**Kick-off: rental robot arm**

A rental firm serving small factories wants a six-axis collaborative robot arm on a wheeled stand, with a simple suction tool. Units go out for weeks at a time. People new to them will move, bump and set them up, and returns get only a short check. We will build 1,500 a year.

**Work**
- 10 kg at 1,300 mm reach. Base and shoulder turn at 120°/s, the other joints at 180°/s.
- Each joint makes a full turn both ways; the elbow, at least 145° both ways.
- Repeatability ±0.1 mm.
- The tool lifts flat-topped 200 g parts from open trays 140 mm deep, on a 6 mm vacuum hose.
- It works beside people, to ISO 10218-1. Every joint holds its load when power fails, and can then be freed by hand.
- Arm sealed to IP54.

**Handling**
- Arm no more than 32 kg, so that two people can lift it; complete unit no more than 110 kg.
- Arm's mounting face 650 to 800 mm above the floor.
- Rolls through a 700 mm doorway with the arm folded.
- Stands free for light picking. Customers accept fixing it to the floor for heavy or fast work.
- A technician replaces any one joint at the customer's site with hand tools, within two hours.

**Interfaces**
- Arm foot: four M8 on a 170 mm circle, as on the firm's existing benches.
- Tool face: ISO 9409-1-50-4-M6.
- Existing control cabinet: 48 V, 12 A lasting, 25 A for 2 s, and a two-wire serial bus.

**Cost and shop**
- Works cost €11,000 with stand and tool, without the cabinet.
- We are a light-alloy machine builder. New tooling for the whole product may cost €200,000, and heat treatment goes outside.

The designer's answer:

**What the load asks of each joint**

1. The case to size for is the arm level and straight with 10 kg. The payload alone asks 10 × 9.81 × 1.3 = 128 N m of the shoulder. The arm's own weight adds about 118, an estimate, so the shoulder needs 246 N m. The same sum at the elbow gives 111 N m. At the wrists the tool face can stand 148 mm off an axis, which is 14.5 N m before the load's own overhang and the wrist's weight.

2. Reach is split into a 612 mm upper arm, a 572.3 mm forearm and 115.7 mm across the wrist: 1,300 mm in all.

**Full turns rule out forks**

3. A forked joint holds a link from both sides, but the link hits the fork before a full turn. I use T-shaped modules instead: the output at one end of a barrel takes one link, and a port at its side takes the other. Links then pass beside each other. Only the elbow is limited, to ±165°, where the wrist would meet the shoulder.

4. One module size would be cheapest to tool, but six of the large ones, at about 7 kg each, weigh 42 kg against the 32 allowed. Six sizes would double the dies. Three sizes do: large for base and shoulder, medium for the elbow, small for the wrists. Shoulder and elbow can't move down a size: the medium gear bears 140 N m lasting against the shoulder's 246, and the small one 64 against the elbow's 111. The base lifts nothing, but takes the same 246 N m as a tilting load, and shares the shoulder's size.

**Gears and motors**

5. Play decides the gear. One arcminute is 0.38 mm at 1,300 mm, so an ordinary planetary gear spends the ±0.1 mm at once. I take hollow strain wave gears, 101 to 1, with built-in crossed roller bearings. They are dear, so the cost aim has to be served elsewhere.

6. With 80% of the motor's torque passing gear and seals:

| Joint | Motor × ratio × 0.8 | Rated | Needed |
|---|---|---|---|
| Shoulder | 3.4 × 101 × 0.8 = 275 N m | 270 | 246 |
| Elbow | 1.5 × 101 × 0.8 = 121 N m | 120 | 111 |
| Wrist | 0.5 × 101 × 0.8 = 40 N m | 40 | 14.5 plus overhang and the wrist's weight |

120 and 180°/s mean 2,020 and 3,030 rpm at the motors. Shoulder and elbow lifting together at full speed draw (246 × 2.09 + 111 × 3.14) / 48 = 18 A, or about 22 A with losses. The cabinet gives that for 2 s, so the controller must plan moves within it.

7. Each joint has an optical encoder on the motor and an absolute one on the output, which check each other. Force is judged from motor current. Torque sensors in six joints would sense it better, but the cost aim speaks against them.

**Holding on when power fails**

8. A friction brake sized for the load needs a large magnet. Here a small solenoid holds back a sprung pin; without power the pin drops between the six arms of a steel star on the motor shaft. A rigid star would shock the gear, so it is clamped between bronze washers and slips. At a friction of 0.3 the large one slips at 4.0 × 101 = 404 N m, above the load and below the gear's momentary 841. The elbow's slips at 182 N m against 111, a wrist's at 81. The price is sag: 60° between arms is up to 0.6° at the joint. With shoulder, elbow and first wrist dropping together, that is 0.0104 × (1,300 + 688 + 116) = 22 mm at full reach, plus what the stars slip; if the risk assessment finds that too much beside people, the stars need more arms. A knob on the pin frees the joint by hand once the cap is off. Someone pinned under the arm can't wait for that, so before the first rental each joint's cap needs a sealed, guarded pull that works without tools and touches the knob only when pulled. A freed shoulder drops up to 246 / (9.81 × 1.3) = 19 kg at the tool, so by then shorted motor windings must slow the fall; how well has to be tested. The pull has still to be worked out: the pin's spring gives only 0.1 to 0.15 N, so a pull that rubs on the knob, or stays out, would keep the brake off.

**Joints that come apart on site**

9. Between two modules the screws of a plain flange can't be reached from outside. Instead the seam bolts stand half a turn loose in the port. The next flange passes over their heads by keyholes, twists 10° and is tightened with an open spanner in an outside groove. The large seam has twelve M6 on 130 mm. At 8 N m each clamps with 6.7 kN, so friction of 0.15 holds 12 × 6.7 × 0.15 × 65 = 780 N m against 404. The small one holds 8 × 2.17 × 0.15 × 39 = 102 N m against 81; with a star friction above about 0.37 it would give first, so that friction must be measured before release. One slanted M3 screw clocks the seam and stops it from untwisting. A PTFE strip and a rubber ring close the groove.

10. Power and data run inside, through a 12 mm bore in each joint, 10 mm at its end guards, from board to board with plugs. A module therefore comes out once it is unplugged; at the base the plug's housing must first come off its contacts, since it doesn't pass the bore. The vacuum hose stays outside; it can be changed without opening a joint, but it can also snag.

**Links and housings**

11. Cast arms would need two more dies. Aluminium tubes, 110 and 85 mm across with 3 mm walls, need none. Stress is low (246 N m gives 11 MPa in the upper tube's bored ends), so stiffness decides: an 85 mm upper tube would bend 2.2 times as much.

12. The housings are A356, cast in gravity dies. Milling from solid wastes most of the block. Ordinary pressure castings blister in the T6 treatment, and their dies would strain the tooling budget. The elbow's bend is one more casting, without a drive.

**A stand that must not tip**

13. The feet put the tipping line 245 mm from the column's axis. The 20 mm steel deck weighs 0.7 × 0.5 × 0.02 × 7,850 = 55 kg and is the ballast. At full reach the common centre of mass lies about 130 mm out with the suction tool, and 240 mm with 10 kg. A 10 mm deck would put the latter near 325 mm, and the unit would fall over. Each foot has a lug for an M10 floor anchor.

14. With the feet down, the castors hang 5 mm clear of the floor. An 80 mm slotted column, 585 mm long, puts the mounting face at 727 mm.

**A tool for deep trays**

15. A cone, a plastic block and a steel stem put the 15 mm cup 156 mm below the tool face. The cup's 6 N is three times the weight of a 200 g part.

**Making**
- Housings: gravity die cast, T6 outside, milled, bored, painted.
- Caps: moulded polypropylene, on foam gaskets.
- Flanges, necks, foot, shafts and cable tubes: turned, then milled where needed.
- Arm tubes and column: sawn profile, ends machined, anodised.
- Deck, heat-sink plates, brake stars and brake washers: laser cut.
- Bought: gears, motors, bearings, seals, encoders, solenoids, castors, feet.
- Large and medium modules share shaft bearings, brake star and code disc.

**Assembly and service**
1. Fit stator and end shield in the housing; then shaft, seal cup and gear from the front.
2. Fit the brake's star and washers and the code disc from the rear, then output flange, solenoid, board and output encoder.
3. Build the stand, bolt on the foot and work upward seam by seam, plugging the wires.
4. Close the caps, wrap the seams, then fit tool and hose.

To change a joint, strip the rings and caps beside it, unplug, take out the slanted screws, loosen the seam bolts and untwist the seams; the tube flange at the shoulder and at the elbow bend has ordinary screws.

**Check against the brief**

| Target | Verdict |
|---|---|
| 10 kg at 1,300 mm | Not shown yet: the elbow has least to spare, 9 N m or some 90 mm of overhang, and the shoulder 24 N m, both under a tenth on an estimated weight and efficiency. Weight, gear losses and motor heat must be measured; if they are too high, the motors need longer stacks |
| 120 and 180°/s | Met by calculation; with full load only in moves of up to 2 s |
| Travel | Met by the joints: ±360°, elbow ±165°; missed with the hose on, which may kink near the ends; the controller keeps the limits, as there are no end stops; the output encoder knows only one turn, so how turns are counted with the power off has still to be worked out |
| ±0.1 mm | To be tested; one motor encoder count is 0.02 mm at full reach |
| 200 g, 140 mm trays | Met: 6 N, 156 mm, where the tray leaves about 50 mm beside the cup's centre for the hose and 30 mm elsewhere |
| ISO 10218-1 | Missed, as the brakes' knobs lie under screwed caps; the rest to be tested |
| Holds, freed by hand | Holding met by calculation for a standing arm; whether the pins catch a moving one is to be tested; sags up to 22 mm at full reach, plus slip. Freeing by hand missed, as the cap must come off first |
| IP54 | To be tested |
| 32 kg, 110 kg | By estimate 28.9 and 95.2 kg: met for the unit; the arm has under a tenth to spare and must be weighed |
| Mounting height | Met: 727 mm |
| 700 mm doorway | Met: 584 mm with the anchor lugs turned out |
| Stands free for light picking | Met at rest, 115 mm inside the tipping line, but not with someone leaning on the outstretched arm; hard stops to be tested |
| Joint change in two hours | To be tested |
| Moved and bumped by newcomers, short return check | Rolling over sills and knocks to be tested; setting-up guide and return check still to be written |
| Foot, tool face, cabinet | Met: four M8 on 170 mm, four M6 on 50 mm, 22 A against 25 A for 2 s. Stops also need two contactors and a 2 ohm braking resistor in the cabinet; the firm must be asked whether it has them |
| €11,000, €200,000 tooling | Not costed; quotes for bought units and dies are needed before release; served by three shared module sizes, tube links, gravity dies and no torque sensors |

Weak spots: with 10 kg at full reach the free-standing margin is only 5 mm, and a load that hangs out beyond the tool face uses it up, so anchors are compulsory there. Without a load, 95.2 × 115 / (1,300 − 245) = 10 kg of leaning on the outstretched arm tips it too. Before any unit goes out, the lugs need switches that sense the anchors, and until all four are bolted down the controller must limit load, speed and reach, to values still to be worked out. Near the ends of travel the hose bends to about 9 mm radius, an estimate, and may kink, so suction work should stay clear of them. The hose's loops must be lengthened by then too, until every joint makes its full turns without a kink; the length has to be tried out, and longer loops snag sooner. The model doesn't have these changes yet: its caps still lack the pull and its lugs the switches, its boards don't short the windings, and its hose still has the short loops.

design.py (build123d, millimetres) builds the pieces and their assembly, and ends with product, the parts list, where each made piece names the folder of its shop programs. Its other words: bodies: what moves as one, the first standing still; joins: how the copies of a body hold; joints: a tree, each at 0 in the pose drawn; stops: copies that meet at the end of a range; couples: gears, screws, belts and cables; springs: their two ends; order: each copy with the way it comes from, and how far; show: about six seconds of the product at work; yearly: how many are made in a year; spec: the ratings, loads, sizes and flows of such a product; drives: what moves each axis; tools: tool points with their payload; unit: two parts of one bought reducer or screw; harnesses: wires and cables with their ends, holds and runs, cut to length. Part 1 of 3:

FILE: design.py
"""Six-axis collaborative arm, 10 kg at 1300 mm, on a wheeled stand, with a suction tool."""

import functools
import math
from types import SimpleNamespace as Sizes

from build123d import *


# ---- Axes
SHOULDER_HEIGHT = 127.3  # axis 2 above the mounting face
UPPER_ARM = 612
FOREARM = 572.3
WRIST_OFFSET = 163.9  # axis 5 beside axis 1
WRIST_STEP = 115.7  # from one wrist axis to the next but one
TOOL_REACH = 92.2  # axis 5 to the tool face
ELBOW_OFFSET = 130  # upper tube to forearm tube
POSE = {"base": 88, "shoulder": -111.2, "elbow": -106.8, "wrist 1": -52, "wrist 2": -90, "wrist 3": 0}  # the controller's angles
TRAVEL = 360
ELBOW_TRAVEL = 165  # the module turns as far as the others, but beyond this the wrist meets the shoulder
RATIO = 101  # flexspline held, circular spline driven

# ---- Fasteners, by thread: coarse pitch, clearance hole, ISO 4762 head and key, ISO 4017 head, ISO 7092 washer
PITCH = {2: 0.4, 2.5: 0.45, 3: 0.5, 4: 0.7, 5: 0.8, 6: 1, 8: 1.25, 12: 1.75}
CLEAR = {2: 2.4, 2.5: 2.9, 3: 3.4, 4: 4.5, 5: 5.5, 6: 6.6, 8: 9, 12: 13.5}
SOCKET_HEAD = {2: 3.8, 2.5: 4.5, 3: 5.5, 4: 7, 5: 8.5, 6: 10, 8: 13, 12: 18}
KEY = {2: 1.5, 2.5: 2, 3: 2.5, 4: 3, 5: 4, 6: 5, 8: 6, 12: 10}
FLATS = {3: 5.5, 4: 7, 6: 10, 8: 13, 12: 18}
HEX_HEAD = {3: 2, 4: 2.8, 6: 4, 8: 5.3}
WASHER = {3: (6, 0.5), 4: (8, 0.5), 6: (11, 1.6)}

# ---- Fits, on the diameter
SLIP = 0.05  # turned or bored
CENTRING = 0.02  # the spigots that line up gear, output flange and end shield: H6 on h6, finish-turned
MILLED_PLAY = 0.15
BOND = 0.06
TUBE_BOND = 0.15  # in a tube's bored end
PRESS = 0.03
DISC_PRESS = 0.05  # the code disc's aluminium hub grows more than the warm shaft
STRETCH = 1.4
SEAL = Sizes(press=0.3, lip=0.8)
SEAT = 0.01  # step of the bearing fits, over or under size
LEAD = 0.4  # lead-in chamfer

# ---- What all joint modules share
SLANT = 18  # of the housing's rim
CROWN_SLANT = 2  # of the cap's top
CAP_WALL = 2
NOSE_FADE = 60  # how fast the cap's nose dies away to the sides, where it follows the housing's rim
CAP_LIP = Sizes(high=3.5, proud=0.9, gap=0.4)
CAP_ROWS = [(-0.06, 0), (0.08, 0.15), (0.22, 0.35), (0.36, 0.65), (0.5, 1.05), (0.64, 1.6), (0.77, 2.5), (0.88, 4.2), (0.95, 6.6), (0.987, 9.8), (1, 13.5)]  # share of the height, inset on a 90 cap
CAP_RIB = Sizes(wide=10, apart=17, share=0.55)
GASKET = Sizes(t=3, wide=3.2, inset=0.5, squeeze=1)  # closed-cell foam
LIP = 1.5  # step that carries the slide ring
PILOT = 1.5  # spigot that centres a flange in a port
SLIDE_T = 1
SLIDE_GAP = 2  # degrees between the strip's ends
COVER_T = 1.5
KEY_TURN = 10  # twist that locks a seam's keyholes
ALIGN = Sizes(screw=3, long=10, slant=45, behind=2.5, inset=1.5, hole=3.1, through=8, spot=3.5, pocket=6, boss=11)  # the slanted screw that clocks a seam and locks its twist
PORT_RING = 4
CORE_RADIUS = 2
BEARING_W = 7
PRELOAD_H = 1.2
SHIELD = Sizes(t=4, spigot=2, lip=1.5)
SNAP_RING = Sizes(wide=2.3, deep=0.6, groove=1.3, land=1.2, gap=30)
ROTOR_OVER = 0.5  # beyond each end of the stack
SEAL_CUP = Sizes(t=1.2, hub=2, seal=4)
STAR = Sizes(t=1.5, arms=6, arm=5, above=1.3)
BRAKE_WASHER = Sizes(t=0.8, tab=1.4, slot=4, play=0.25)
SPRING_ROOM = 0.3  # from the fitted disc spring to flat
CLIP_T = 1.2
DISC_H = 2.8
BOARD = Sizes(t=1.6, above=13, hole=19, notch=15, peg=3)
SINK = Sizes(t=3, above=3, hub=30)
PAD_T = 2.5  # squeezed to 2 on the transistors
CABLE_TUBE = Sizes(d=16, bore=12, end=15, groove=12.6, groove_at=3.3, groove_w=2)
TUBE_BEARING = Sizes(d=21, w=4, flange=23, flange_t=0.8, inner=16.8)  # F6702
GUARD = Sizes(bore=10, flange=14.5, head=1.5, long=5, barb=12.4, barb_at=3.5)
MAGNET_RING = Sizes(d=29, track=2.5, hub=23, h=7.5, above=1.5, screw=3)
READER = Sizes(at=18.5, deep=7, wide=18, h=6, holes=13)
OPTIC = Sizes(deep=5.1, wide=4, h=1.7, gap=1.2, inset=3, lines_per_inch=212)
SOLENOID = Sizes(h=24, wide=12, t=1.2, cheek=4.5, web=6, foot=(4, 11), screws=(7.5, 8.5), coil=11, plunger=5, pin=3, stroke=5.5, clear=1, rod=2, collar=4, knob=7)
LEAD_NOTCH = 9  # way for the motor's leads

# ---- Shaft ends, brakes and motor encoders come in two sizes
WRIST_KIT = Sizes(name="Wrist", journal=20, bearing=6804, bearing_d=32, pin_at=25, star_hub=34, disc=36, disc_bore=19, washer=32, groove=19)
ARM_KIT = Sizes(name="Arm", journal=25, bearing=6805, bearing_d=37, pin_at=33, star_hub=46, disc=44, disc_bore=23, washer=42, groove=23.9)


def module(**sizes):
    """A joint module. Its origin is where the joint's axis, z, meets the port's, x; the output looks down, the cap up."""
    m = type("Module", (), sizes)
    m.r = m.d / 2
    m.port_r = m.r - 0.5
    m.ring_d = m.d + 0.2
    m.lip_d = m.ring_d - 2 * (COVER_T + SLIDE_T)
    m.ring_w = LIP + m.groove - 0.3
    m.z_front = -m.out + m.rim + m.groove
    m.z_gear = -m.out + m.hub
    m.z_ring = m.z_gear + m.gear.screw + 1
    m.z_brim = m.z_gear + m.gear.long
    m.z_floor = m.z_brim + m.bulkhead
    m.z_stack = m.z_brim + 2 + m.motor.ends
    m.z_stack_end = m.z_stack + m.motor.stack
    m.z_seat = m.z_stack_end + m.motor.ends + 1.5 + SHIELD.spigot
    m.z_shield = m.z_seat + SHIELD.t
    m.z_front_bearing = m.z_gear + 1 - BEARING_W
    m.z_rear_bearing = m.z_shield - SHIELD.lip - BEARING_W
    m.z_boss = m.z_rear_bearing - SNAP_RING.groove - SNAP_RING.land
    m.z_seal = m.z_brim - SEAL_CUP.seal
    m.z_star = m.z_shield + STAR.above
    m.z_slot = m.z_star - BRAKE_WASHER.t - 0.5
    m.z_spring = m.z_star + STAR.t + BRAKE_WASHER.t
    m.z_clip = m.z_spring + m.spring.t + SPRING_ROOM
    m.z_board = m.z_shield + BOARD.above
    m.z_disc = m.z_board - OPTIC.h - OPTIC.gap - DISC_H
    m.z_sink = m.z_board + BOARD.t + SINK.above
    m.z_deck = m.z_sink + SINK.t
    m.z_tube_end = m.z_deck + MAGNET_RING.above + MAGNET_RING.h
    m.z_cap_boss = m.z_deck + m.cap_post
    m.z_rim = m.r * (1 - math.tan(math.radians(SLANT)))
    m.shield_bore = m.motor.d - 2
    m.sleeve_d = m.motor.d + 2 * m.wall + 1
    m.board_r = m.post_at + m.post + 1.5
    return m


# rated and peak are at the joint, with 80% of the motor's torque passing gear and seals; amps is the phase current at rated.
# The gears are of the high-torque series: gear.bears is their lasting and their momentary torque. The level arm with 10 kg asks 246 N m of the shoulder and 111 of the elbow.
# The brakes slip at 4.0, 1.8 and 0.8 N m, bronze on steel, dry, at a friction of 0.3. From 0.2 to 0.5 they hold the full load and stay under the momentary torque.
# leads are the lengths for motor, brake and encoder, tails those from the bus plugs to their ties; cans are the capacitors of the 48 V link.
# Outside: d, out (output face), port (port face), top, blend, nose, rim
LARGE = module(
    name="Large", d=150, out=89.3, port=WRIST_OFFSET - WRIST_STEP + ELBOW_OFFSET - 89.3, top=88, blend=12, nose=5, rim=5, groove=6.5,
    wall=4.5, hub=17, seal=5, bulkhead=13, pilot=112, kit=ARM_KIT, shaft_bore=21, shaft_seal=Sizes(bore=40, d=50),
    seam=Sizes(screw=6, long=16, n=12, pcd=130),
    gear=Sizes(frame=32, d=142, long=42, teeth=81, spline=110, face=15, race=104, roller=9, bore=36, screw=5, pcd=132, n=12, bolt=45, out_pcd=98, out_bolt=20, bears=(281, 841), grams=(1400, 200, 950, 350)),
    motor=Sizes(d=85, stack=34, ends=5.5, gap=63, bore=51, torque=3.4, amps=15, wire="AWG14", pins="VWU", grams=(520, 140, 249)), spring=Sizes(t=0.7, free=1.9, newtons=400),
    post=4, post_at=60, posts=(45, 135, 225, 315), cap_post=34, brake_angle=270, lead_angle=-22, wing=(42, 30), rated=270, peak=330, speed=120,
    leads=(100, 23, 45), tails=(41, 35), lead_top=37, sockets=Sizes(tube=(40, 105), port=(40, 72), motor=(42, -22), brake=(36, 246), encoder=(44, 151)),
    cans=((56, 159), (56, 173), (56, 187), (56, 201), (39, 293)), pegs=((32.5, -21), (47.2, -14.7)))
MEDIUM = module(
    name="Medium", d=118, out=70, port=68, top=69, blend=8, nose=3.8, rim=4, groove=5,
    wall=4, hub=13.5, seal=4, bulkhead=10.5, pilot=90, kit=ARM_KIT, shaft_bore=21, shaft_seal=Sizes(bore=32, d=42),
    seam=Sizes(screw=4, long=12, n=10, pcd=103),
    gear=Sizes(frame=25, d=110, long=34, teeth=63.5, spline=85, face=11, race=80, roller=7, bore=29, screw=4, pcd=101, n=12, bolt=35, out_pcd=75, out_bolt=16, bears=(140, 369), grams=(610, 120, 410, 170)),
    motor=Sizes(d=70, stack=22, ends=5, gap=51, bore=40, torque=1.5, amps=10, wire="AWG16", pins="UVW", grams=(240, 80, 118)), spring=Sizes(t=0.6, free=1.5, newtons=175),
    post=4, post_at=46, posts=(45, 135, 225, 315), cap_post=19, brake_angle=270, lead_angle=-22, wing=(42, 30), rated=120, peak=150, speed=180,
    leads=(77, 23, 45), tails=(26, 29), lead_top=25, sockets=Sizes(tube=(32, 107), port=(32, 73), motor=(33, -22), brake=(36, 246), encoder=(42, 151)),
    cans=((44, 209), (39, 293), (28, 14)), pegs=())
SMALL = module(
    name="Small", d=90, out=61.7, port=WRIST_STEP - 61.7, top=58, blend=8, nose=3.3, rim=3.5, groove=4,
    wall=3.5, hub=12, seal=4, bulkhead=9, pilot=68, kit=WRIST_KIT, shaft_bore=17, shaft_seal=Sizes(bore=28, d=37),
    seam=Sizes(screw=3, long=10, n=8, pcd=78),
    gear=Sizes(frame=20, d=82, long=29, teeth=51, spline=68, face=9, race=62, roller=4.5, bore=24, screw=3, pcd=75, n=12, bolt=30, out_pcd=59, out_bolt=16, bears=(64, 191), grams=(275, 75, 200, 100)),
    motor=Sizes(d=60, stack=10, ends=4.5, gap=43, bore=33, torque=0.5, amps=5.5, wire="AWG20", pins="UVW", grams=(86, 52, 43)), spring=Sizes(t=0.4, free=1.2, newtons=105),
    post=3, post_at=35, posts=(60, 180, 300), cap_post=21, brake_angle=240, lead_angle=-28, wing=(31, 22), rated=40, peak=56, speed=180,
    leads=(71, 23, 34), tails=(36, 19), lead_top=25, sockets=Sizes(tube=(28, 120), port=(28, 88), motor=(24, -28), brake=(32, 213), encoder=(32, 149)),
    cans=((31, 271), (23, 12)), pegs=())
MODULES = (LARGE, MEDIUM, SMALL)

# ---- Links
FOOT = Sizes(d=190, h=SHOULDER_HEIGHT - LARGE.out, flange=11, cone=28, pcd=170, hole=8.5, pin=8, pin_deep=8, pin_set=10, pocket=18, room=134, room_h=16, gland_z=20, spot=29, earth_at=61.5, earth_angle=60, turn=45)
UPPER_TUBE = Sizes(d=110, tie=(335, -25, -30), wall=3, bore=105, lap=25)  # wall, and the ends' bore and lap
FORE_TUBE = Sizes(d=85, tie=(360, -140, -15), wall=3, bore=80, lap=20)  # wall, and the ends' bore and lap
BASE_PORT = Sizes(d=2 * LARGE.port_r, tie=(0, -65, 120))  # a hose tie's place along and round its seat, and the lean of its eye; this one, behind the base
TUBE_FLANGE = Sizes(t=10, flare=5, neck=14, wall=3.5)
NECK_COLLAR = 5
TUBE_SCREW = Sizes(at=8, n=4, head=6.72)  # ISO 10642 M3
TUBE_PIN = Sizes(at=12, n=4, d=4, long=6)  # solid grooved pins, driven flush with wet epoxy, clock the upper arm's ends, back up the bond and shut their holes
ELBOW_FACE = ELBOW_OFFSET - MEDIUM.out
ELBOW_POST = 100
ELBOW_FLOOR = MEDIUM.z_cap_boss - ELBOW_POST
# The tool face is ISO 9409-1-50-4-M6
TOOL_FLANGE = Sizes(h=TOOL_REACH - SMALL.out, spigot=63, spigot_h=6.5, recess=31.5, recess_h=6, pcd=50, pin=6, grip=7, floor=13, socket_z=20, flat=42.5, flat_w=14)
TOOL_BOARD = Sizes(d=62, holes=52, angles=(90, 270), bus_at=-23, io_at=13, pegs=((-22.6, -2.35), (-22.6, 2.35)))

# ---- Stand. The feet put the tipping line 245 from the column; at full reach the centre of mass lies 130 out with the suction tool, and 240 with 10 kg.
# Standing free it takes light work. For heavy loads or full speed each foot's lug takes an M10 floor anchor, which a brake stop pulls with under 1 kN.
DECK = Sizes(long=700, wide=500, t=20, corner=3, edge=0.5, top=122, spare_at=220)
FEET = Sizes(apart=(620, 430), d=60, t=4, dome=20, boss=22, h=30, stud=118, lug=65, lug_d=24, anchor=11)
LUG_TURNS = (0, 180, 105, 20)  # front left, rear left, front right, rear right: each lug points where levelling leaves it
CASTORS = Sizes(apart=(420, 390), holes=(61.5, 51.5), plate=(77, 67), wheel=75, tread=25, h=97, trail=30, t=2.5, race=50, hub=32, swivel=270)
HANDLE = Sizes(at=330, span=120, h=45, d=12)
COLUMN = Sizes(side=80, h=585, grid=40, slot=8, lip=4.5, deep=12.2, chamber=20, core=10.2, thread=30)  # 40 series profile, slot 8
BRACKET = Sizes(leg=80, wide=78, t=8, rib=4, rib_leg=48, holes=(25, 62))
TOP_PLATE_T = 20
TOP_PLATE_SUNK = 12.5
MOUNT = DECK.top + COLUMN.h + TOP_PLATE_T

# ---- Suction tool
CONE = Sizes(d=66, rim=12, neck=30, slope=38, h=48, grip=9, pocket=12)
BLOCK = Sizes(wide=56, deep=30, h=56, corner=6, window=(14, 36))
STEM = Sizes(d=14, h=41, shank=8, stud=16, port_z=27, turn=40, flats=12, flat_w=16, air=3)  # shank, stud, air passage and the turn at which it locks
HOSE_D = 6
TIE = Sizes(wide=4.8, t=1.3)

UP = (Align.CENTER, Align.CENTER, Align.MIN)
DOWN = (Align.CENTER, Align.CENTER, Align.MAX)
FLIP = Rot(180, 0, 0)
FOOT_SEAM, ELBOW_SEAM, TOOL_SEAM = Pos(0, 0, FOOT.h), Pos(0, 0, -ELBOW_FACE) * FLIP, Pos(0, 0, TOOL_FLANGE.h)


# ---- Sketches, patterns and cutters
def corners(outline):
    """An outline of (diameter, z) or (diameter, z, chamfer) as points (radius, z)."""
    points, out = [Vector(row[0] / 2, row[1]) for row in outline], []
    for k, row in enumerate(outline):
        here, sides = points[k], (points[k - 1], points[(k + 1) % len(points)])
        out += [here + (side - here).normalized() * row[2] for side in sides] if len(row) > 2 else [here]
    return [(p.X, p.Y) for p in out]


def half_section(outline):
    with BuildSketch(Plane.XZ) as section:
        with BuildLine():
            Polyline(corners(outline), close=True)
        make_face()
    return section.sketch


def ring_outline(bore, d, z0, z1):
    return [(bore, z0), (d, z0), (d, z1), (bore, z1)]


def turned(outline):
    with BuildPart() as piece:
        revolve(half_section(outline), Axis.Z)
    return piece.part


def round_about(radius, angles, z=0):
    return [Rot(0, 0, angle) * Pos(radius, 0, z) for angle in angles]


def bolt_circle(pcd, n, z=0, turn=0):
    """n places that straddle the x axis."""
    return round_about(pcd / 2, [turn + (k + 0.5) * 360 / n for k in range(n)], z)


def grid(x, y, z=0):
    return [Pos(i * x / 2, k * y / 2, z) for i in (-1, 1) for k in (-1, 1)]


def tap_depths(d, grip):
    """Depth of the thread and of the drill for a screw that goes in by grip."""
    return grip + 1.5 * PITCH[d], grip + 3.5 * PITCH[d]


@functools.cache
def tapped_hole(d, grip):
    thread, drill = tap_depths(d, grip)
    return turned([(0, 0), (0, -drill), (d - PITCH[d], -drill), (d - PITCH[d], -thread), (d, -thread), (d, 0)])


@functools.cache
def sunk_hole(d, sunk, through):
    return turned([(0, 0), (0, -through), (CLEAR[d], -through), (CLEAR[d], -sunk), (counterbore(d), -sunk), (counterbore(d), 0)])


def counterbore(d):
    return math.ceil(SOCKET_HEAD[d] + 0.5)


def port_face(m):
    return Pos(m.port, 0, 0) * Rot(0, 90, 0)


def rim_plane(m, above=0):
    return Plane(Pos(0, 0, m.z_rim) * Rot(0, -SLANT, 0)).offset(above)


def seam_places(m, z=0):
    return bolt_circle(m.seam.pcd, m.seam.n, z)


def seam_grip(m):
    return m.seam.long - m.rim - WASHER[m.seam.screw][1]


def gear_grip(m):
    return m.gear.bolt - (m.z_brim - m.z_ring)


def post_places(m, z=0):
    return round_about(m.post_at, m.posts, z)


def brake_place(m):
    return Rot(0, 0, m.brake_angle) * Pos(m.kit.pin_at, 0, m.z_shield)


def brake_screw_places(m):
    return [brake_place(m) * Pos(SOLENOID.screws[0], side * SOLENOID.screws[1], 0) for side in (-1, 1)]


def reader_screw_places(z=0):
    return [Pos(-READER.at, side * READER.holes / 2, z) for side in (-1, 1)]


def align_seat(m):
    """Under the alignment screw's head, in the frame of a seam, whose z points into the flange. It stands between two keyholes."""
    return Rot(0, 0, 186 + 360 / m.seam.n) * Pos(m.port_r - ALIGN.inset, 0, -ALIGN.behind) * Rot(0, 180 - ALIGN.slant, 0)


def along_slant(deep):
    return deep / math.cos(math.radians(ALIGN.slant))


def align_pocket(m, long=12):
    a = ALIGN
    return align_seat(m) * turned([(0, -a.through), (a.hole, -a.through), (a.hole, 0), (a.pocket, 0), (a.pocket, long), (0, long)])


def align_depth(m):
    """From the screw's seat to where its thread has passed a keyhole flange's rim."""
    return along_slant(ALIGN.behind + m.rim) + 2.3


ALIGN.spot_deep = round(along_slant(ALIGN.behind) + ALIGN.spot / 2 * math.tan(math.radians(ALIGN.slant)) + 0.1, 1)


def align_thread(m, blind=False):
    """Drill and tap start on a spot face."""
    hole = tapped_hole(ALIGN.screw, ALIGN.long) if blind else turned(ring_outline(0, ALIGN.screw, -align_depth(m), 0))
    return align_seat(m) * (hole + turned(ring_outline(0, ALIGN.spot, -ALIGN.spot_deep, 0)))


def keyholes(m, z):
    """The bolts' heads pass the wide ends; a twist brings them onto the narrow ones."""
    with BuildSketch() as keyhole:
        SlotArc(Edge.make_circle(m.seam.pcd / 2, start_angle=0, end_angle=KEY_TURN), CLEAR[m.seam.screw])
        with Locations(round_about(m.seam.pcd / 2, [KEY_TURN])):
            Circle(keyhole_d(m) / 2)
    return Sketch([place * keyhole.face() for place in bolt_circle(0, m.seam.n, z)])


def keyhole_d(m):
    return math.ceil(FLATS[m.seam.screw] / math.cos(math.pi / 6) + 0.3)


# ---- Housings
def tee(m, front, rear, port):
    """Barrel and port, blended into one another."""
    with BuildPart() as body:
        Cylinder(m.r, 4 * m.r, rotation=(0, 0, 180))
        with Locations(Rot(0, 90, 0)):
            Cylinder(m.port_r, port, align=UP)
        fillet(body.edges().filter_by(GeomType.BSPLINE), m.blend)
        split(bisect_by=Plane.XY.offset(front), keep=Keep.TOP)
        split(bisect_by=rim_plane(m, rear), keep=Keep.BOTTOM)
    return body.part


def port_room(m, floor):
    """The hollow of the port, less a boss for each screw of the seam and the barrel's wall below the floor."""
    with BuildPart() as room:
        with BuildSketch(Plane(Rot(0, 90, 0))):
            Circle(m.port_r - m.wall)
            with Locations(bolt_circle(m.seam.pcd + 2 * m.wall, m.seam.n)):
                SlotCenterToCenter(2 * m.wall, 2 * m.seam.screw + 1, mode=Mode.SUBTRACT)
            offset(amount=-3)
            offset(amount=3)
        extrude(amount=m.port - PORT_RING)
        with Locations(port_face(m) * align_seat(m)):
            Cylinder(ALIGN.boss / 2, 12, mode=Mode.SUBTRACT)
        with Locations((0, 0, floor)):
            Cylinder(m.r, m.d, align=DOWN, rotation=(0, 0, 180), mode=Mode.SUBTRACT)
    return room.part


def housing_room(m, stock=0):
    """The cored hollow round the stator's sleeve, with a rib and boss under each post."""
    bore, seat = m.d - 2 * m.wall, m.z_seat + stock
    with BuildPart() as room:
        revolve(half_section([(0, seat), (m.sleeve_d, seat), (m.sleeve_d, m.z_floor), (bore, m.z_floor), (bore, m.top), (0, m.top)]), Axis.Z)
        fillet(room.edges().group_by(Axis.Z)[0], CORE_RADIUS)
        with BuildSketch(Plane.XY.offset(m.z_floor)):
            with Locations(post_places(m)):
                Rectangle(m.r - m.wall, 2 * m.post + 1)
        extrude(amount=seat - m.z_floor, mode=Mode.SUBTRACT)
        with Locations(round_about(m.motor.d / 2, [m.lead_angle], m.z_stack_end + 1)):
            Box(4 * m.wall, LEAD_NOTCH, seat - m.z_stack_end, align=UP)
        add(port_room(m, m.z_floor + CORE_RADIUS + 0.5) - Solid.make_cylinder(bore / 2 - 0.5, 2 * m.d, Plane.XY.offset(-m.d).rotated((0, 0, 180))))
    return room.part


def housing_bore_outline(m):
    gear, stator = m.gear.d + CENTRING, m.motor.d + BOND
    return [(0, m.z_front), (gear + 2 * LEAD, m.z_front), (gear, m.z_front + LEAD), (gear, m.z_brim), (stator, m.z_brim, LEAD), (stator, m.z_stack_end),
            (m.shield_bore, m.z_stack_end), (m.shield_bore, m.z_seat + 1), (0, m.z_seat + 1)]


def port_cutters(m):
    mouth = turned([(0, 0), (0, -PORT_RING - 0.2), (m.pilot, -PORT_RING - 0.2), (m.pilot, -LEAD), (m.pilot + 2 * LEAD, 0)])
    return [port_face(m) * mouth, port_face(m) * align_pocket(m), *(port_face(m) * place * tapped_hole(m.seam.screw, seam_grip(m)) for place in seam_places(m))]


def make_housing(m):
    with BuildPart() as housing:
        add(tee(m, m.z_front + LIP, 0, m.port))
        with Locations((0, 0, m.z_front)):
            Cylinder(m.lip_d / 2, LIP, align=UP)
        add(housing_room(m), mode=Mode.SUBTRACT)
        revolve(half_section(housing_bore_outline(m)), Axis.Z, mode=Mode.SUBTRACT)
        add(port_cutters(m), mode=Mode.SUBTRACT)
        with Locations([place * FLIP for place in bolt_circle(m.gear.pcd, m.gear.n, m.z_brim)]):
            add(tapped_hole(m.gear.screw, gear_grip(m)), mode=Mode.SUBTRACT)
        with Locations(post_places(m, m.z_seat)):
            add(tapped_hole(m.post, 2 * m.post), mode=Mode.SUBTRACT)
    return housing.part


def elbow_room(stock=0):
    m = MEDIUM
    with BuildPart() as room:
        with Locations((0, 0, m.top)):
            Cylinder(m.r - m.wall, m.top - ELBOW_FLOOR - stock, align=DOWN, rotation=(0, 0, 180))
        add(port_room(m, ELBOW_FLOOR + 2))
    return room.part


def elbow_bore_outline():
    m, way, floor = MEDIUM, 2 * (MEDIUM.post_at - MEDIUM.post - 1), PORT_RING + 0.2 - ELBOW_FACE
    return [(0, -ELBOW_FACE), (m.pilot + 2 * LEAD, -ELBOW_FACE), (m.pilot, LEAD - ELBOW_FACE), (m.pilot, floor), (way, floor), (way, 0), (0, 0)]


def make_elbow_housing():
    """The medium housing's shape without a drive: it bolts to the elbow's output."""
    m = MEDIUM
    with BuildPart() as housing:
        add(tee(m, -ELBOW_FACE, 0, m.port))
        add(elbow_room(), mode=Mode.SUBTRACT)
        revolve(half_section(elbow_bore_outline()), Axis.Z, mode=Mode.SUBTRACT)
        add(port_cutters(m), mode=Mode.SUBTRACT)
        with Locations([place * FLIP for place in seam_places(m, -ELBOW_FACE)]):
            add(tapped_hole(m.seam.screw, seam_grip(m)), mode=Mode.SUBTRACT)
        add(ELBOW_SEAM * align_pocket(m), mode=Mode.SUBTRACT)
        with Locations(post_places(m, ELBOW_FLOOR)):
            add(tapped_hole(m.post, 2 * m.post), mode=Mode.SUBTRACT)
    return housing.part


# ---- Caps
def egg(m, inset, z, slope):
    """The cap's outline, drawn out toward the port, on a plane that rises that way."""
    turns = [k * math.tau / 24 for k in range(-12, 12)]
    spots = [Vector(math.cos(t), math.sin(t)) * (m.r - inset + m.nose * math.cos(t / 2) ** NOSE_FADE) for t in turns]
    return Wire([Edge.make_spline([(p.X, p.Y, z + p.X * slope) for p in spots], periodic=True, parameters=list(range(25)))])


def cap_level(m, share, wall=0):
    """Height on the axis and slope of the section at a share of the way from rim to crown."""
    rim = m.z_rim + 2 * CAP_LIP.gap / math.cos(math.radians(SLANT))
    return rim + share * (m.top - wall - rim), (1 - share) * math.tan(math.radians(SLANT)) + share * math.tan(math.radians(CROWN_SLANT))


def cap_dome(m, wall=0):
    size = math.sqrt(m.d / SMALL.d)
    return Solid.make_loft([egg(m, inset * size + wall * min(1, 8.5 - 8 * share), *cap_level(m, share, wall)) for share, inset in CAP_ROWS])


def cap_notch(m, wide, z, flare):
    """A screw's pocket or the boss under it: open toward the cap's edge."""
    with BuildPart() as notch:
        with BuildSketch(Plane.XY.offset(z)):
            with Locations((10, 0)):
                SlotCenterToCenter(20, wide)
        extrude(amount=m.top + 4 - z, taper=-flare)
    return notch.part


@functools.cache
def cap_outside(m):
    z, slope = cap_level(m, 0)
    foot, head = z - m.r * slope, cap_level(m, CAP_RIB.share)
    with BuildPart() as body:
        add(cap_dome(m))
        add(Solid.make_loft([egg(m, inset, z + up, slope) for inset, up in ((-CAP_LIP.proud, -0.7), (0.2 - CAP_LIP.proud, CAP_LIP.high - 1), (1.8, CAP_LIP.high + 1.4))], ruled=True))
        for side in (-1, 1):  # two shallow ribs on the tall side
            for high, proud, wide in ((foot + 1.5, 0.45, CAP_RIB.wide), (head[0] - m.r * head[1], -0.75, CAP_RIB.wide - 1.5)):
                with BuildSketch(Plane(Rot(0, 0, 180 + side * CAP_RIB.apart * SMALL.d / m.d) * Pos(0, 0, high))):
                    Circle(m.r + proud)
                    Rectangle(m.d, wide, align=(Align.MIN, Align.CENTER), mode=Mode.INTERSECT)
            loft(ruled=True)
        with Locations(post_places(m)):
            add(cap_notch(m, 2 * m.post + 0.6, m.z_cap_boss + CAP_WALL, 4), mode=Mode.SUBTRACT)
        with Locations(post_places(m, m.z_cap_boss)):
            Cylinder(CLEAR[m.post] / 2, CAP_WALL, align=UP, mode=Mode.SUBTRACT)
    return body.part


@functools.cache
def cap_room(m):
    with BuildPart() as room:
        add(cap_dome(m, CAP_WALL))
        with Locations(post_places(m)):
            add(cap_notch(m, 2 * m.post + 2 * CAP_WALL, m.z_cap_boss, 4), mode=Mode.SUBTRACT)
    return room.part


def rim_outline(m, inset):
    return rim_plane(m).to_local_coords(egg(m, inset, m.z_rim, math.tan(math.radians(SLANT))))


def cap_edge(m):
    return rim_plane(m, CAP_LIP.gap)


def gasket_seat(m):
    """The cap's skirt reaches over the gasket's edge and keeps it in place."""
    return Solid.extrude(rim_plane(m) * Face(rim_outline(m, 0.1)), (0, 0, (GASKET.t - GASKET.squeeze) / math.cos(math.radians(SLANT))))


def make_cap(m):
    with BuildPart() as cap:
        add(cap_outside(m))
        add(cap_room(m), mode=Mode.SUBTRACT)
        split(bisect_by=cap_edge(m), keep=Keep.TOP)
        add(gasket_seat(m), mode=Mode.SUBTRACT)
    return cap.part


def make_cap_gasket(m):
    with BuildPart() as gasket:
        extrude(Face(rim_outline(m, GASKET.inset), [rim_outline(m, GASKET.inset + GASKET.wide)]), GASKET.t, dir=(0, 0, 1))
    return gasket.part


# ---- Seams
def make_slide_ring(m):
    """A strip that is wrapped into the groove once the bolts are tight."""
    with BuildPart() as ring:
        revolve(half_section(ring_outline(m.lip_d, m.lip_d + 2 * SLIDE_T, 0, m.ring_w)), Axis.Z, 360 - SLIDE_GAP)
    return ring.part


def cover_ring_outline(m):
    bore = m.lip_d + 2 * SLIDE_T - STRETCH
    return [(bore, 0), (m.ring_d, 0), (m.ring_d, m.ring_w, 0.3), (bore, m.ring_w)]


def make_cover_ring(m):
    return turned(cover_ring_outline(m))


def forearm_collar_outline():
    bore, top = MEDIUM.lip_d + 2 * SLIDE_T - STRETCH, TUBE_FLANGE.t
    return [(bore, 0), (MEDIUM.ring_d, 0), (MEDIUM.ring_d, top + COVER_T, 1), (FORE_TUBE.d + 2 * TUBE_FLANGE.flare, top + 2 * COVER_T),
            (FORE_TUBE.d + 2 * TUBE_FLANGE.flare, top), (bore, top)]


def make_forearm_collar():
    return turned(forearm_collar_outline())


# ---- Tubes and their ends
def neck_length(m):
    return m.rim + m.groove + LIP + NECK_COLLAR


UPPER_TUBE.long = UPPER_ARM - LARGE.port - TUBE_FLANGE.neck - MEDIUM.port - neck_length(MEDIUM)
FORE_TUBE.long = FOREARM - MEDIUM.port - TUBE_FLANGE.neck - SMALL.port - neck_length(SMALL)


def cross_places(tube, z, inward=1):
    """On a tube's outside, over the pins or screws of its end at z."""
    fixing = TUBE_PIN if tube is UPPER_TUBE else TUBE_SCREW
    return [place * Rot(0, 90, 0) for place in bolt_circle(tube.d, fixing.n, z + inward * fixing.at)]


def cross_hole(tube):
    return turned(ring_outline(0, TUBE_PIN.d if tube is UPPER_TUBE else 3, -8, 0))


def tube_flange_sunk(m):
    return TUBE_FLANGE.t + seam_grip(m) - m.seam.long


def tube_flange_outline(m, tube):
    f, spigot, edge = TUBE_FLANGE, tube.bore - TUBE_BOND, m.lip_d + 2 * SLIDE_T
    bore, end = tube.bore - 2 * f.wall, f.neck + tube.lap
    return [(bore, -PILOT, LEAD), (m.pilot - MILLED_PLAY, -PILOT, LEAD), (m.pilot - MILLED_PLAY, 0), (edge, 0), (edge, f.t, LEAD), (tube.d + 2 * f.flare - 2, f.t), (tube.d, f.neck),
            (spigot, f.neck), (spigot, end, 1), (bore, end, LEAD)]


def make_tube_flange(m, tube):
    with BuildPart() as flange:
        revolve(half_section(tube_flange_outline(m, tube)), Axis.Z)
        with Locations(seam_places(m, TUBE_FLANGE.t)):
            add(sunk_hole(m.seam.screw, tube_flange_sunk(m), TUBE_FLANGE.t), mode=Mode.SUBTRACT)
        add(align_thread(m, blind=True), mode=Mode.SUBTRACT)
        with Locations(cross_places(tube, TUBE_FLANGE.neck)):
            add(cross_hole(tube), mode=Mode.SUBTRACT)
    return flange.part


def tube_neck_outline(m, tube):
    spigot, bore, way = tube.bore - TUBE_BOND, tube.bore - 2 * TUBE_FLANGE.wall, m.gear.spline - 10
    step, shoulder = m.rim + m.groove, neck_length(m)
    return [(way, -PILOT, LEAD), (m.pilot - MILLED_PLAY, -PILOT, LEAD), (m.pilot - MILLED_PLAY, 0), (2 * m.port_r, 0, LEAD), (2 * m.port_r, m.rim), (m.gear.spline, m.rim), (m.gear.spline, step),
            (m.lip_d, step), (m.lip_d, step + LIP), (2 * m.port_r, step + LIP), (2 * m.port_r, step + LIP + 1), (tube.d, shoulder), (spigot, shoulder),
            (spigot, shoulder + tube.lap, 1), (bore, shoulder + tube.lap, LEAD), (bore, shoulder), (way, shoulder, LEAD)]


def make_tube_neck(m, tube):
    """A tube's end with the same keyholes and groove as a module's output."""
    with BuildPart() as neck:
        revolve(half_section(tube_neck_outline(m, tube)), Axis.Z)
        extrude(keyholes(m, 0), m.rim, dir=(0, 0, 1), mode=Mode.SUBTRACT)
        add(align_thread(m), mode=Mode.SUBTRACT)
        with Locations(cross_places(tube, neck_length(m))):
            add(cross_hole(tube), mode=Mode.SUBTRACT)
    return neck.part


def tube_outline(tube):
    """Both ends are bored for the spigots."""
    raw, deep = tube.d - 2 * tube.wall, tube.lap + 1
    return [(tube.bore, 0, LEAD), (tube.d, 0), (tube.d, tube.long), (tube.bore, tube.long, LEAD), (tube.bore, tube.long - deep), (raw, tube.long - deep), (raw, deep), (tube.bore, deep)]


def tube_fixings(tube):
    return cross_places(tube, 0) + cross_places(tube, tube.long, -1)


def make_upper_tube():
    with BuildPart() as tube:
        revolve(half_section(tube_outline(UPPER_TUBE)), Axis.Z)
        with Locations(tube_fixings(UPPER_TUBE)):
            Hole(TUBE_PIN.d / 2, 5)
    return tube.part


def make_forearm_tube():
    with BuildPart() as tube:
        revolve(half_section(tube_outline(FORE_TUBE)), Axis.Z)
        with Locations(tube_fixings(FORE_TUBE)):
            CounterSinkHole(CLEAR[3] / 2, TUBE_SCREW.head / 2, 5, 90)
    return tube.part


# ---- Foot and tool flange
def foot_outline():
    f, top = FOOT, 2 * LARGE.port_r
    return [(f.room, 0, LEAD), (f.d, 0, 0.5), (f.d, f.flange), (top + 4, f.cone), (top, f.cone), (top, f.h, LEAD), (LARGE.pilot, f.h, LEAD), (LARGE.pilot, f.room_h), (f.room, f.room_h)]


GLAND_SEAT = Pos(LARGE.port_r - 1.5, 0, FOOT.gland_z) * Rot(0, 90, 0)
EARTH_SEAT = Rot(0, 0, FOOT.earth_angle) * Pos(FOOT.earth_at, 0, FOOT.room_h) * FLIP
FOOT_PINS = round_about(FOOT.pcd / 2, (90, 270))


def open_pocket(pcd, wide):
    """Room for a screw's head, open to the outside."""
    with BuildSketch() as pocket:
        with Locations(((pcd + wide) / 2, 0)):
            SlotCenterToCenter(wide, wide)
    return pocket.sketch


def pin_slot():
    """The second pin only clocks the foot."""
    with BuildSketch() as slot:
        with Locations(FOOT_PINS[1]):
            SlotCenterToCenter(1, FOOT.pin + MILLED_PLAY)
    return slot.sketch


def make_foot():
    with BuildPart() as foot:
        revolve(half_section(foot_outline()), Axis.Z)
        for place in bolt_circle(0, 4, FOOT.flange):
            extrude(place * open_pocket(FOOT.pcd, FOOT.pocket), FOOT.h, mode=Mode.SUBTRACT)
        with Locations(bolt_circle(FOOT.pcd, 4)):
            Hole(FOOT.hole / 2)
        with Locations(seam_places(LARGE, FOOT.h)):
            add(tapped_hole(LARGE.seam.screw, seam_grip(LARGE)), mode=Mode.SUBTRACT)
        with Locations(FOOT_PINS[0]):
            Hole(FOOT.pin / 2 + SLIP / 2, FOOT.pin_deep)
        extrude(pin_slot(), FOOT.pin_deep, mode=Mode.SUBTRACT)
        with Locations(GLAND_SEAT):
            Cylinder(FOOT.spot / 2, FOOT.h, align=UP, mode=Mode.SUBTRACT)
            Cylinder(8, 20, align=DOWN, mode=Mode.SUBTRACT)  # M16 x 1.5
        add(FOOT_SEAM * align_pocket(LARGE, FOOT.h), mode=Mode.SUBTRACT)
        with Locations(EARTH_SEAT):
            add(tapped_hole(4, 8), mode=Mode.SUBTRACT)
    return foot.part


def tool_flange_outline():
    f, d = TOOL_FLANGE, 2 * SMALL.port_r
    return [(0, f.recess_h), (f.recess, f.recess_h), (f.recess, 0, LEAD), (f.spigot, 0, 0.5), (f.spigot, f.spigot_h), (d, f.spigot_h, 2.5), (d, f.h, LEAD),
            (SMALL.pilot, f.h, LEAD), (SMALL.pilot, f.floor), (0, f.floor)]


SOCKET_SEAT = Pos(TOOL_FLANGE.flat, 0, TOOL_FLANGE.socket_z) * Rot(0, 90, 0)


def tool_board_places(z=0):
    return round_about(TOOL_BOARD.holes / 2, TOOL_BOARD.angles, z)


def make_tool_flange():
    f = TOOL_FLANGE
    with BuildPart() as flange:
        revolve(half_section(tool_flange_outline()), Axis.Z)
        with Locations([place * FLIP for place in bolt_circle(f.pcd, 4)]):
            add(tapped_hole(6, f.grip), mode=Mode.SUBTRACT)
        with Locations(seam_places(SMALL, f.h)):
            add(tapped_hole(SMALL.seam.screw, seam_grip(SMALL)), mode=Mode.SUBTRACT)
        add(TOOL_SEAM * align_pocket(SMALL), mode=Mode.SUBTRACT)
        with Locations((f.pcd / 2, 0)):
            Hole(f.pin / 2, f.spigot_h)
        with Locations(tool_board_places(f.floor)):
            add(tapped_hole(3, 5.5), mode=Mode.SUBTRACT)
        with Locations(SOCKET_SEAT):
            Box(f.flat_w, 3 * f.flat_w, 5, align=UP, mode=Mode.SUBTRACT)
            Cylinder(4, 12, align=DOWN, mode=Mode.SUBTRACT)  # M8 x 0.5
    return flange.part


def make_tool_board():
    with BuildPart() as board:
        Cylinder(TOOL_BOARD.d / 2, BOARD.t, align=UP)
        with Locations(tool_board_places()):
            Hole(1.6)
        with Locations(*TOOL_BOARD.pegs):
            Hole(BOARD.peg / 2)
    return board.part


# ---- Inside a module: made pieces
def output_flange_outline(m):
    z, tube, seat, centre = -m.out, CABLE_TUBE.end, m.z_front_bearing - PRELOAD_H, m.gear.teeth + 2 - CENTRING
    return [(tube, z - PILOT), (m.pilot - MILLED_PLAY, z - PILOT, LEAD), (m.pilot - MILLED_PLAY, z), (2 * m.port_r, z, LEAD), (2 * m.port_r, z + m.rim), (m.gear.spline, z + m.rim),
            (m.gear.spline, m.z_gear, LEAD), (centre, m.z_gear), (centre, m.z_gear + 1, 0.3), (m.kit.bearing_d + 2 * SEAT, m.z_gear + 1, LEAD), (m.kit.bearing_d + 2 * SEAT, seat), (tube, seat, 0.3)]


def make_output_flange(m):
    with BuildPart() as flange:
        revolve(half_section(output_flange_outline(m)), Axis.Z)
        extrude(keyholes(m, -m.out), m.rim, dir=(0, 0, 1), mode=Mode.SUBTRACT)
        add(Pos(0, 0, -m.out) * align_thread(m), mode=Mode.SUBTRACT)
        with Locations([place * FLIP for place in bolt_circle(m.gear.out_pcd, m.gear.n, -m.out - PILOT)]):
            add(sunk_hole(m.gear.screw, m.gear.screw + 0.5, m.hub + PILOT), mode=Mode.SUBTRACT)
    return flange.part


def motor_shaft_outline(m):
    journal, shoulder, cam, rotor, end = m.kit.journal + SEAT, m.kit.journal + 3, m.gear.bore + PRESS, m.motor.bore - BOND, m.z_disc + DISC_H
    bearing, collar, tail, groove = m.z_gear + 1, m.z_gear + 2 + m.gear.face, m.kit.journal - SLIP, m.kit.groove
    rear = m.kit.journal - SEAT  # this ring slides on, and the brake's spring clamps it
    land, hub, z_rotor, z_rotor_end = m.shaft_seal.bore, m.kit.disc_bore + DISC_PRESS, m.z_stack - ROTOR_OVER, m.z_stack_end + ROTOR_OVER
    return [(m.shaft_bore, m.z_front_bearing), (journal, m.z_front_bearing, LEAD), (journal, bearing), (shoulder, bearing), (shoulder, bearing + 1), (cam, bearing + 1, 0.3), (cam, collar),
            (land, collar, 0.8), (land, z_rotor - 2), (rotor + 3, z_rotor - 2), (rotor + 3, z_rotor), (rotor, z_rotor), (rotor, z_rotor_end, LEAD),
            (shoulder, z_rotor_end), (shoulder, m.z_rear_bearing), (rear, m.z_rear_bearing), (rear, m.z_rear_bearing + BEARING_W - 0.5), (tail, m.z_rear_bearing + BEARING_W),
            (tail, m.z_clip - 0.1), (groove, m.z_clip - 0.1), (groove, m.z_clip + CLIP_T), (tail, m.z_clip + CLIP_T), (tail, m.z_disc), (hub, m.z_disc), (hub, end, 0.3), (m.shaft_bore, end)]


def make_motor_shaft(m):
    with BuildPart() as shaft:
        revolve(half_section(motor_shaft_outline(m)), Axis.Z)
        with Locations((0, 0, m.z_slot)):  # drives the brake's washers
            Box(m.kit.journal, BRAKE_WASHER.slot, BOARD.above, align=(Align.MIN, Align.CENTER, Align.MIN), mode=Mode.SUBTRACT)
    return shaft.part


def cable_tube_outline(m):
    t, front, seat = CABLE_TUBE, -m.out - PILOT, m.z_front_bearing - PRELOAD_H
    return [(t.bore, front, 0.6), (t.end - BOND, front, 0.3), (t.end - BOND, seat), (t.d, seat), (t.d, m.z_board), (t.end - SEAT, m.z_board), (t.end - SEAT, m.z_tube_end, 0.3), (t.bore, m.z_tube_end, 0.6)]


def guard_grooves(m):
    """Inside both mouths of the cable tube, for the barbs of the wire guards."""
    t = CABLE_TUBE
    return [(mouth + inward * t.groove_at, mouth + inward * (t.groove_at + t.groove_w)) for mouth, inward in ((-m.out - PILOT, 1), (m.z_tube_end, -1))]


def make_cable_tube(m):
    with BuildPart() as tube:
        revolve(half_section(cable_tube_outline(m)), Axis.Z)
        for ends in guard_grooves(m):
            revolve(half_section(ring_outline(0, CABLE_TUBE.groove, *ends)), Axis.Z, mode=Mode.SUBTRACT)
    return tube.part


def seal_cup_outline(m):
    """The wall between the gear's grease and the motor. It is bonded into the stator's bore, with its rim against the stack."""
    seat, floor, skirt = m.shaft_seal.d, m.z_brim + SEAL_CUP.t, m.motor.d - 2 * SEAL_CUP.t
    hub, mouth = seat + 2 * SEAL_CUP.hub, m.z_seal - LEAD
    return [(seat, mouth, LEAD), (hub, mouth), (hub, m.z_brim), (m.motor.d, m.z_brim), (m.motor.d, m.z_stack, 0.3), (skirt, m.z_stack), (skirt, floor), (seat - 4, floor), (seat - 4, m.z_brim), (seat, m.z_brim)]


def make_seal_cup(m):
    return turned(seal_cup_outline(m))


def snap_groove(kit):
    return kit.bearing_d + 2 * SNAP_RING.deep


def end_shield_outline(m):
    """The rear bearing lies between a lip and a snap ring, and takes the wave generator's thrust both ways."""
    seat, under, lip, groove = m.kit.bearing_d - 2 * SEAT, m.z_seat - SHIELD.spigot, m.z_shield - SHIELD.lip, m.z_rear_bearing - SNAP_RING.groove
    return [(seat, m.z_boss, 0.3), (seat + 6, m.z_boss), (seat + 6, under), (m.shield_bore - CENTRING, under, LEAD), (m.shield_bore - CENTRING, m.z_seat),
            (2 * m.board_r, m.z_seat), (2 * m.board_r, m.z_shield, LEAD), (seat - 3, m.z_shield), (seat - 3, lip), (seat, lip),
            (seat, m.z_rear_bearing), (snap_groove(m.kit), m.z_rear_bearing), (snap_groove(m.kit), groove), (seat, groove)]


def lead_notch(m):
    with BuildSketch() as notch:
        with Locations(round_about(m.board_r, [m.lead_angle])):
            SlotCenterToCenter(6, LEAD_NOTCH)
    return notch.sketch


def make_end_shield(m):
    with BuildPart() as shield:
        revolve(half_section(end_shield_outline(m)), Axis.Z)
        extrude(Pos(0, 0, m.z_seat) * lead_notch(m), SHIELD.t, mode=Mode.SUBTRACT)
        with Locations(post_places(m)):
            Hole(CLEAR[m.post] / 2)
        with Locations(brake_place(m)):
            Hole(SOLENOID.pin / 2 + 0.1, 3)  # the dropped pin bears here too
        with Locations(brake_screw_places(m)):
            Hole(2.5 / 2)
    return shield.part


def brake_collar_outline(kit):
    h = SHIELD.lip + STAR.above - BRAKE_WASHER.t
    return [(kit.journal + 0.1, 0, 0.2), (kit.journal + 3.6, 0), (kit.journal + 3.6, 0.6), (kit.journal + 8, 0.6), (kit.journal + 8, h), (kit.journal + 0.1, h)]


def make_brake_collar(kit):
    return turned(brake_collar_outline(kit))


def make_brake_washer(kit):
    """One on each side of the star, keyed to the shaft, so that only the star slips."""
    w = BRAKE_WASHER
    with BuildPart() as washer:
        with BuildSketch():
            Circle(kit.washer / 2)
            Circle((kit.journal + w.play) / 2, mode=Mode.SUBTRACT)
            with Locations((kit.journal / 2, 0)):
                Rectangle(2 * w.tab, w.slot - w.play)
        extrude(amount=w.t)
    return washer.part


def make_brake_star(kit):
    with BuildPart() as star:
        with BuildSketch() as flat:
            Circle(kit.star_hub / 2)
            with PolarLocations(0, STAR.arms):
                Rectangle(kit.pin_at + 2, STAR.arm, align=(Align.MIN, Align.CENTER))
            fillet(flat.vertices(), 1)
            Circle(kit.journal / 2 + 0.15, mode=Mode.SUBTRACT)
        extrude(amount=STAR.t)
    return star.part


def make_drive_board(m):
    with BuildPart() as board:
        with BuildSketch():
            Circle(m.board_r)
            Circle(BOARD.hole / 2, mode=Mode.SUBTRACT)
            with Locations(round_about(m.kit.pin_at - SOLENOID.coil / 2 - 1, [m.brake_angle])):
                RectangleRounded(m.board_r, BOARD.notch, 1, align=(Align.MIN, Align.CENTER), mode=Mode.SUBTRACT)
            with Locations(post_places(m)):
                Circle(m.post / 2 + 0.15, mode=Mode.SUBTRACT)
            for peg in m.pegs:
                with Locations(peg):
                    Circle(BOARD.peg / 2, mode=Mode.SUBTRACT)
        extrude(amount=BOARD.t)
        extrude(lead_notch(m), BOARD.t, mode=Mode.SUBTRACT)
    return board.part


def make_heat_sink(m):
    """Cools the power stage through its wing, and carries the cable tube's bearing and the output encoder's reader. Aluminium posts lead the heat on to the housing."""
    with BuildPart() as plate:
        with BuildSketch():
            Circle(SINK.hub / 2)
            with Locations(round_about(m.post_at / 2, m.posts)):
                SlotCenterToCenter(m.post_at, 2 * m.post + 3)
            RectangleRounded(*m.wing, 3, align=(Align.MAX, Align.CENTER))
            offset(amount=2)
            offset(amount=-2)
        extrude(amount=SINK.t)
        Hole(TUBE_BEARING.d / 2)
        with Locations(post_places(m)):
            Hole(CLEAR[m.post] / 2)
        with Locations(reader_screw_places()):
            Hole(1)
    return plate.part


def make_thermal_pad(m):
    with BuildPart() as pad:
        with BuildSketch():
            with Locations((-m.wing[0], 0)):
                RectangleRounded(m.wing[0] - READER.at - 2, m.wing[1], 3, align=(Align.MIN, Align.CENTER))
        extrude(amount=PAD_T)
    return pad.part


# ---- Inside a module: bought units
def race_z(m):
    return (m.z_gear + m.gear.face + m.z_brim - 3) / 2


def raceway(m, d, way):
    z, deep = race_z(m), m.gear.roller * math.sqrt(0.5) + 0.1
    return [(d, z - deep), (m.gear.race + way * 2 * deep, z), (d, z + deep)]


def make_gear_ring(m):
    """The crossed roller bearing's outer ring with its rollers."""
    g, step = m.gear, m.z_gear + m.gear.face + 0.5
    with BuildPart() as ring:
        revolve(half_section([(g.d, m.z_brim - 3), (g.d, m.z_ring), (g.spline + 1, m.z_ring), (g.spline + 1, step), (g.race + 0.1, step), (g.race + 0.1, m.z_brim - 3)]), Axis.Z)
        count = 2 * int(math.pi * g.race / g.roller / 2.6)
        with Locations([place * Rot(0, 45 - 90 * (k % 2), 0) for k, place in enumerate(bolt_circle(g.race, count, race_z(m)))]):
            Cylinder(g.roller / 2 - 0.1, g.roller - 0.6)
        with Locations(bolt_circle(g.pcd, g.n)):
            Hole(CLEAR[g.screw] / 2)
    return ring.part


def make_flexspline(m):
    g, brim = m.gear, m.gear.pcd - 2 * m.gear.screw
    with BuildPart() as hat:
        revolve(half_section([(g.teeth - 1.6, m.z_gear + 1.5), (g.teeth, m.z_gear + 1.5), (g.teeth, m.z_brim - 1.3), (brim, m.z_brim - 1.3), (brim, m.z_brim - 3), (g.d, m.z_brim - 3),
                              (g.d, m.z_brim, LEAD), (brim, m.z_brim), (brim, m.z_brim - 0.5), (g.teeth - 1.6, m.z_brim - 0.5)]), Axis.Z)
        with Locations(bolt_circle(g.pcd, g.n)):
            Hole(CLEAR[g.screw] / 2)
    return hat.part


def spline_grip(m):
    return m.gear.out_bolt - (m.hub + PILOT - m.gear.screw - 0.5) + 1.5


def make_circular_spline(m):
    """With the crossed roller bearing's inner ring."""
    g, z, end = m.gear, m.z_gear, m.z_brim - 3
    with BuildPart() as spline:
        revolve(half_section([(g.teeth + 2, z), (g.spline, z), (g.spline, z + g.face), (g.race, z + g.face), *raceway(m, g.race, -1), (g.race, end), (g.teeth + 2, end),
                              (g.teeth + 2, z + g.face + 1), (g.teeth + 0.2, z + g.face + 1), (g.teeth + 0.2, z + 1.5), (g.teeth + 2, z + 1.5)]), Axis.Z)
        with Locations(bolt_circle(g.out_pcd, g.n, z)):
            Hole(g.screw / 2, spline_grip(m))
    return spline.part


def make_wave_generator(m):
    g, z = m.gear, m.z_gear + 2
    ball = round(g.teeth / 10)
    track = g.teeth - 4 - ball
    with BuildPart() as cam:
        revolve(half_section(ring_outline(g.bore, g.teeth - 1.8, z, z + g.face)), Axis.Z)
        revolve(half_section(ring_outline(track - 0.8 * ball, track + 0.8 * ball, z, z + 0.45 * g.face)), Axis.Z, mode=Mode.SUBTRACT)
        with Locations([place * Rot(0, 90, 0) for place in bolt_circle(track, 19, z + g.face / 2)]):
            Sphere(ball / 2)
    return cam.part


def make_stator(m):
    with BuildPart() as stack:
        revolve(half_section(ring_outline(m.motor.gap, m.motor.d, m.z_stack, m.z_stack_end)), Axis.Z)
        with Locations(bolt_circle(m.motor.gap, 18, m.z_stack)):
            Box(2.4, 1.2, m.motor.stack, align=UP, mode=Mode.SUBTRACT)
    return stack.part


def make_end_winding(m):
    bore, d, h = m.motor.gap + 2.6, m.motor.d - 4, m.motor.ends
    with BuildPart() as coils:
        revolve(half_section([(bore, 0), (d, 0), (d, h, 1.2), (bore, h, 1.2)]), Axis.Z)
        with Locations(bolt_circle((bore + d) / 2, 18, 1, m.lead_angle)):
            Box(d - bore, 1, h, align=UP, mode=Mode.SUBTRACT)
    return coils.part


def make_rotor(m):
    d = m.motor.gap - 1.2
    with BuildPart() as rotor:
        revolve(half_section(ring_outline(m.motor.bore, d, m.z_stack - ROTOR_OVER, m.z_stack_end + ROTOR_OVER)), Axis.Z)
        with Locations(bolt_circle(d, 20, m.z_stack - ROTOR_OVER)):
            Box(4.5, 0.6, m.motor.stack + 2 * ROTOR_OVER, align=UP, mode=Mode.SUBTRACT)
    return rotor.part

def make_output_seal(m):
    d, hub, z = m.gear.d + SEAL.press, m.gear.spline - SEAL.lip, m.z_front + LEAD
    return turned([(hub + 2, z), (d, z), (d, z + m.seal), (d - 3, z + m.seal), (d - 3, z + 1.2), (hub + 4, z + 1.2), (hub + 2, z + m.seal - 1), (hub, z + m.seal - 1), (hub, z + m.seal - 2)])


def make_shaft_seal(m):
    """Its lip points toward the gear."""
    d, lip, back, z = m.shaft_seal.d + SEAL.press, m.shaft_seal.bore - SEAL.lip / 2, m.z_brim, m.z_seal
    return turned([(lip + 2, back), (d, back), (d, z), (d - 2.4, z), (d - 2.4, back - 1.2), (lip + 3.6, back - 1.2), (lip + 1.6, z + 0.5), (lip, z + 0.5), (lip, z + 1.3)])


def make_snap_ring(kit):
    with BuildPart() as ring:
        revolve(half_section(ring_outline(snap_groove(kit) - 2 * SNAP_RING.wide, snap_groove(kit), -CLIP_T, 0)), Axis.Z, 360 - SNAP_RING.gap)
    return ring.part


def ball_track(d):
    return [(d, BEARING_W / 2 - 1.4), (d - 1.4, BEARING_W / 2 - 0.5), (d - 1.4, BEARING_W / 2 + 0.5), (d, BEARING_W / 2 + 1.4)]


def make_bearing_inner(kit):
    d = kit.journal + 3.8
    return turned([(kit.journal, 0), (d, 0), *ball_track(d), (d, BEARING_W), (kit.journal, BEARING_W)])


def make_bearing_outer(kit):
    d, shield, w = kit.bearing_d, kit.bearing_d - 5, BEARING_W
    return turned([(kit.journal + 3.9, 0.3), (shield, 0.3), (shield, 0), (d, 0, 0.3), (d, w, 0.3), (shield, w), (shield, w - 0.3), (kit.journal + 3.9, w - 0.3),
                   *reversed(ball_track(kit.journal + 3.9))])


def make_preload_washer(kit):
    t, wave = 0.4, (PRELOAD_H - 0.4) / 2
    turns = [k * math.tau / 36 for k in range(36)]
    edges = [Edge.make_spline([(r * math.cos(a), r * math.sin(a), wave * (1 + math.cos(3 * a))) for a in turns], periodic=True) for r in (kit.bearing_d / 2 - 2.6, kit.bearing_d / 2 - 0.5)]
    with BuildPart() as washer:
        extrude(Face.make_surface_from_curves(*edges), t, dir=(0, 0, 1))
    return washer.part


def make_disc_spring(m):
    """Drawn as fitted, on the level stretch of its curve."""
    d, bore, t = m.kit.washer - 0.4, m.kit.journal + 0.4, m.spring.t
    return turned([(d, 0), (d, t), (bore + 2, SPRING_ROOM + t), (bore, SPRING_ROOM + t), (bore, SPRING_ROOM), (d - 2, 0)])


def make_circlip(kit):
    r = kit.groove / 2
    with BuildPart() as clip:
        with BuildSketch():
            with Locations((0, 0.5)):
                Circle(r + 2.3)
            with Locations((0, -r - 1)):
                RectangleRounded(11.6, 5, 1)
            Circle(r, mode=Mode.SUBTRACT)
            Rectangle(3.6, 2 * r, align=(Align.CENTER, Align.MAX), mode=Mode.SUBTRACT)
            with Locations((-3.8, -r - 1.4), (3.8, -r - 1.4)):
                Circle(1, mode=Mode.SUBTRACT)
        extrude(amount=CLIP_T)
    return clip.part


def make_encoder_disc(kit):
    """Pushed on up to the shaft's shoulder, and pulled off by its hub to reach the brake."""
    return turned([(kit.disc_bore, 0), (kit.journal + 5, 0), (kit.journal + 5, DISC_H - 1), (kit.disc, DISC_H - 1), (kit.disc, DISC_H), (kit.disc_bore, DISC_H)])


def make_disc_reader():
    with BuildPart() as reader:
        Box(OPTIC.deep, OPTIC.wide, OPTIC.h, align=DOWN)
    return reader.part


HUB_WALL = (MAGNET_RING.hub - CABLE_TUBE.end) / 2
RING_SCREW = Pos((MAGNET_RING.hub - SEAT) / 2, 0, (MAGNET_RING.track + MAGNET_RING.h) / 2) * Rot(0, 90, 0)


def make_magnet_ring():
    """On a hub with a set screw, so that heat sink and board come off."""
    r = MAGNET_RING
    with BuildPart() as ring:
        revolve(half_section([(CABLE_TUBE.end, 0, 0.3), (r.d, 0, 0.3), (r.d, r.track, 0.3), (r.hub, r.track), (r.hub, r.h, 0.3), (CABLE_TUBE.end, r.h)]), Axis.Z)
        with Locations(RING_SCREW):
            Hole(r.screw / 2, HUB_WALL + 1)
    return ring.part


def make_ring_screw():
    d = MAGNET_RING.screw
    with BuildPart() as screw:
        revolve(half_section([(0, -HUB_WALL), (d, -HUB_WALL, 0.12 * d), (d, 0), (0, 0)]), Axis.Z)
        extrude(hex_socket(d / 2, 0), -1.6, mode=Mode.SUBTRACT)
    return screw.part


def make_ring_reader():
    with BuildPart() as reader:
        with Locations((-READER.at, 0, 0)):
            Box(READER.deep, READER.wide, READER.h - 0.6, align=UP)
        fillet(reader.edges().filter_by(Axis.Z), 1)
        with Locations(reader_screw_places()):
            Hole(1.1)
    return reader.part


def tube_ball_track(d):
    middle = TUBE_BEARING.flange_t - TUBE_BEARING.w / 2
    return [(d, middle - 0.7), (d - 0.7, middle - 0.2), (d - 0.7, middle + 0.2), (d, middle + 0.7)]


def make_tube_bearing_inner():
    b = TUBE_BEARING
    return turned([(CABLE_TUBE.end, b.flange_t - b.w), (b.inner, b.flange_t - b.w), *tube_ball_track(b.inner), (b.inner, b.flange_t), (CABLE_TUBE.end, b.flange_t)])


def make_tube_bearing_outer():
    b, bore = TUBE_BEARING, TUBE_BEARING.inner + 0.04
    return turned([(bore, b.flange_t - b.w), (b.d, b.flange_t - b.w, 0.2), (b.d, 0), (b.flange, 0), (b.flange, b.flange_t), (bore, b.flange_t), *reversed(tube_ball_track(bore))])


def make_wire_guard():
    """Keeps the wires off the cable tube's mouth. Its barb runs all round and snaps into the tube's groove."""
    g, shank = GUARD, CABLE_TUBE.bore
    with BuildPart() as guard:
        revolve(half_section([(g.bore, -g.long, 0.3), (shank - LEAD, -g.long), (g.barb, -g.barb_at), (shank, -g.barb_at), (shank, 0),
                              (g.flange, 0), (g.flange, g.head, LEAD), (g.bore, g.head)]), Axis.Z)
        fillet(guard.edges().filter_by(GeomType.CIRCLE).group_by(Axis.Z)[-1].sort_by(SortBy.RADIUS)[0], g.head)
    return guard.part


def make_solenoid_frame():
    s = SOLENOID
    with BuildPart() as frame:
        with Locations((s.foot[0], 0, 0)):
            Box(s.foot[1] - s.foot[0], 2 * s.screws[1] + 5, s.t, align=(Align.MIN, Align.CENTER, Align.MIN))
        with Locations((s.web + s.t, 0, 0)):
            Box(s.t, s.wide, s.h, align=(Align.MAX, Align.CENTER, Align.MIN))
            with Locations((0, 0, s.cheek), (0, 0, s.h - s.t)):
                Box(s.web + s.t + s.coil / 2, s.wide, s.t, align=(Align.MAX, Align.CENTER, Align.MIN))
        Hole(s.pin / 2 + 0.05, s.h / 2)
        Hole(s.rod / 2 + 0.1)
        with Locations([(s.screws[0], side * s.screws[1]) for side in (-1, 1)]):
            Hole(CLEAR[2.5] / 2)
    return frame.part
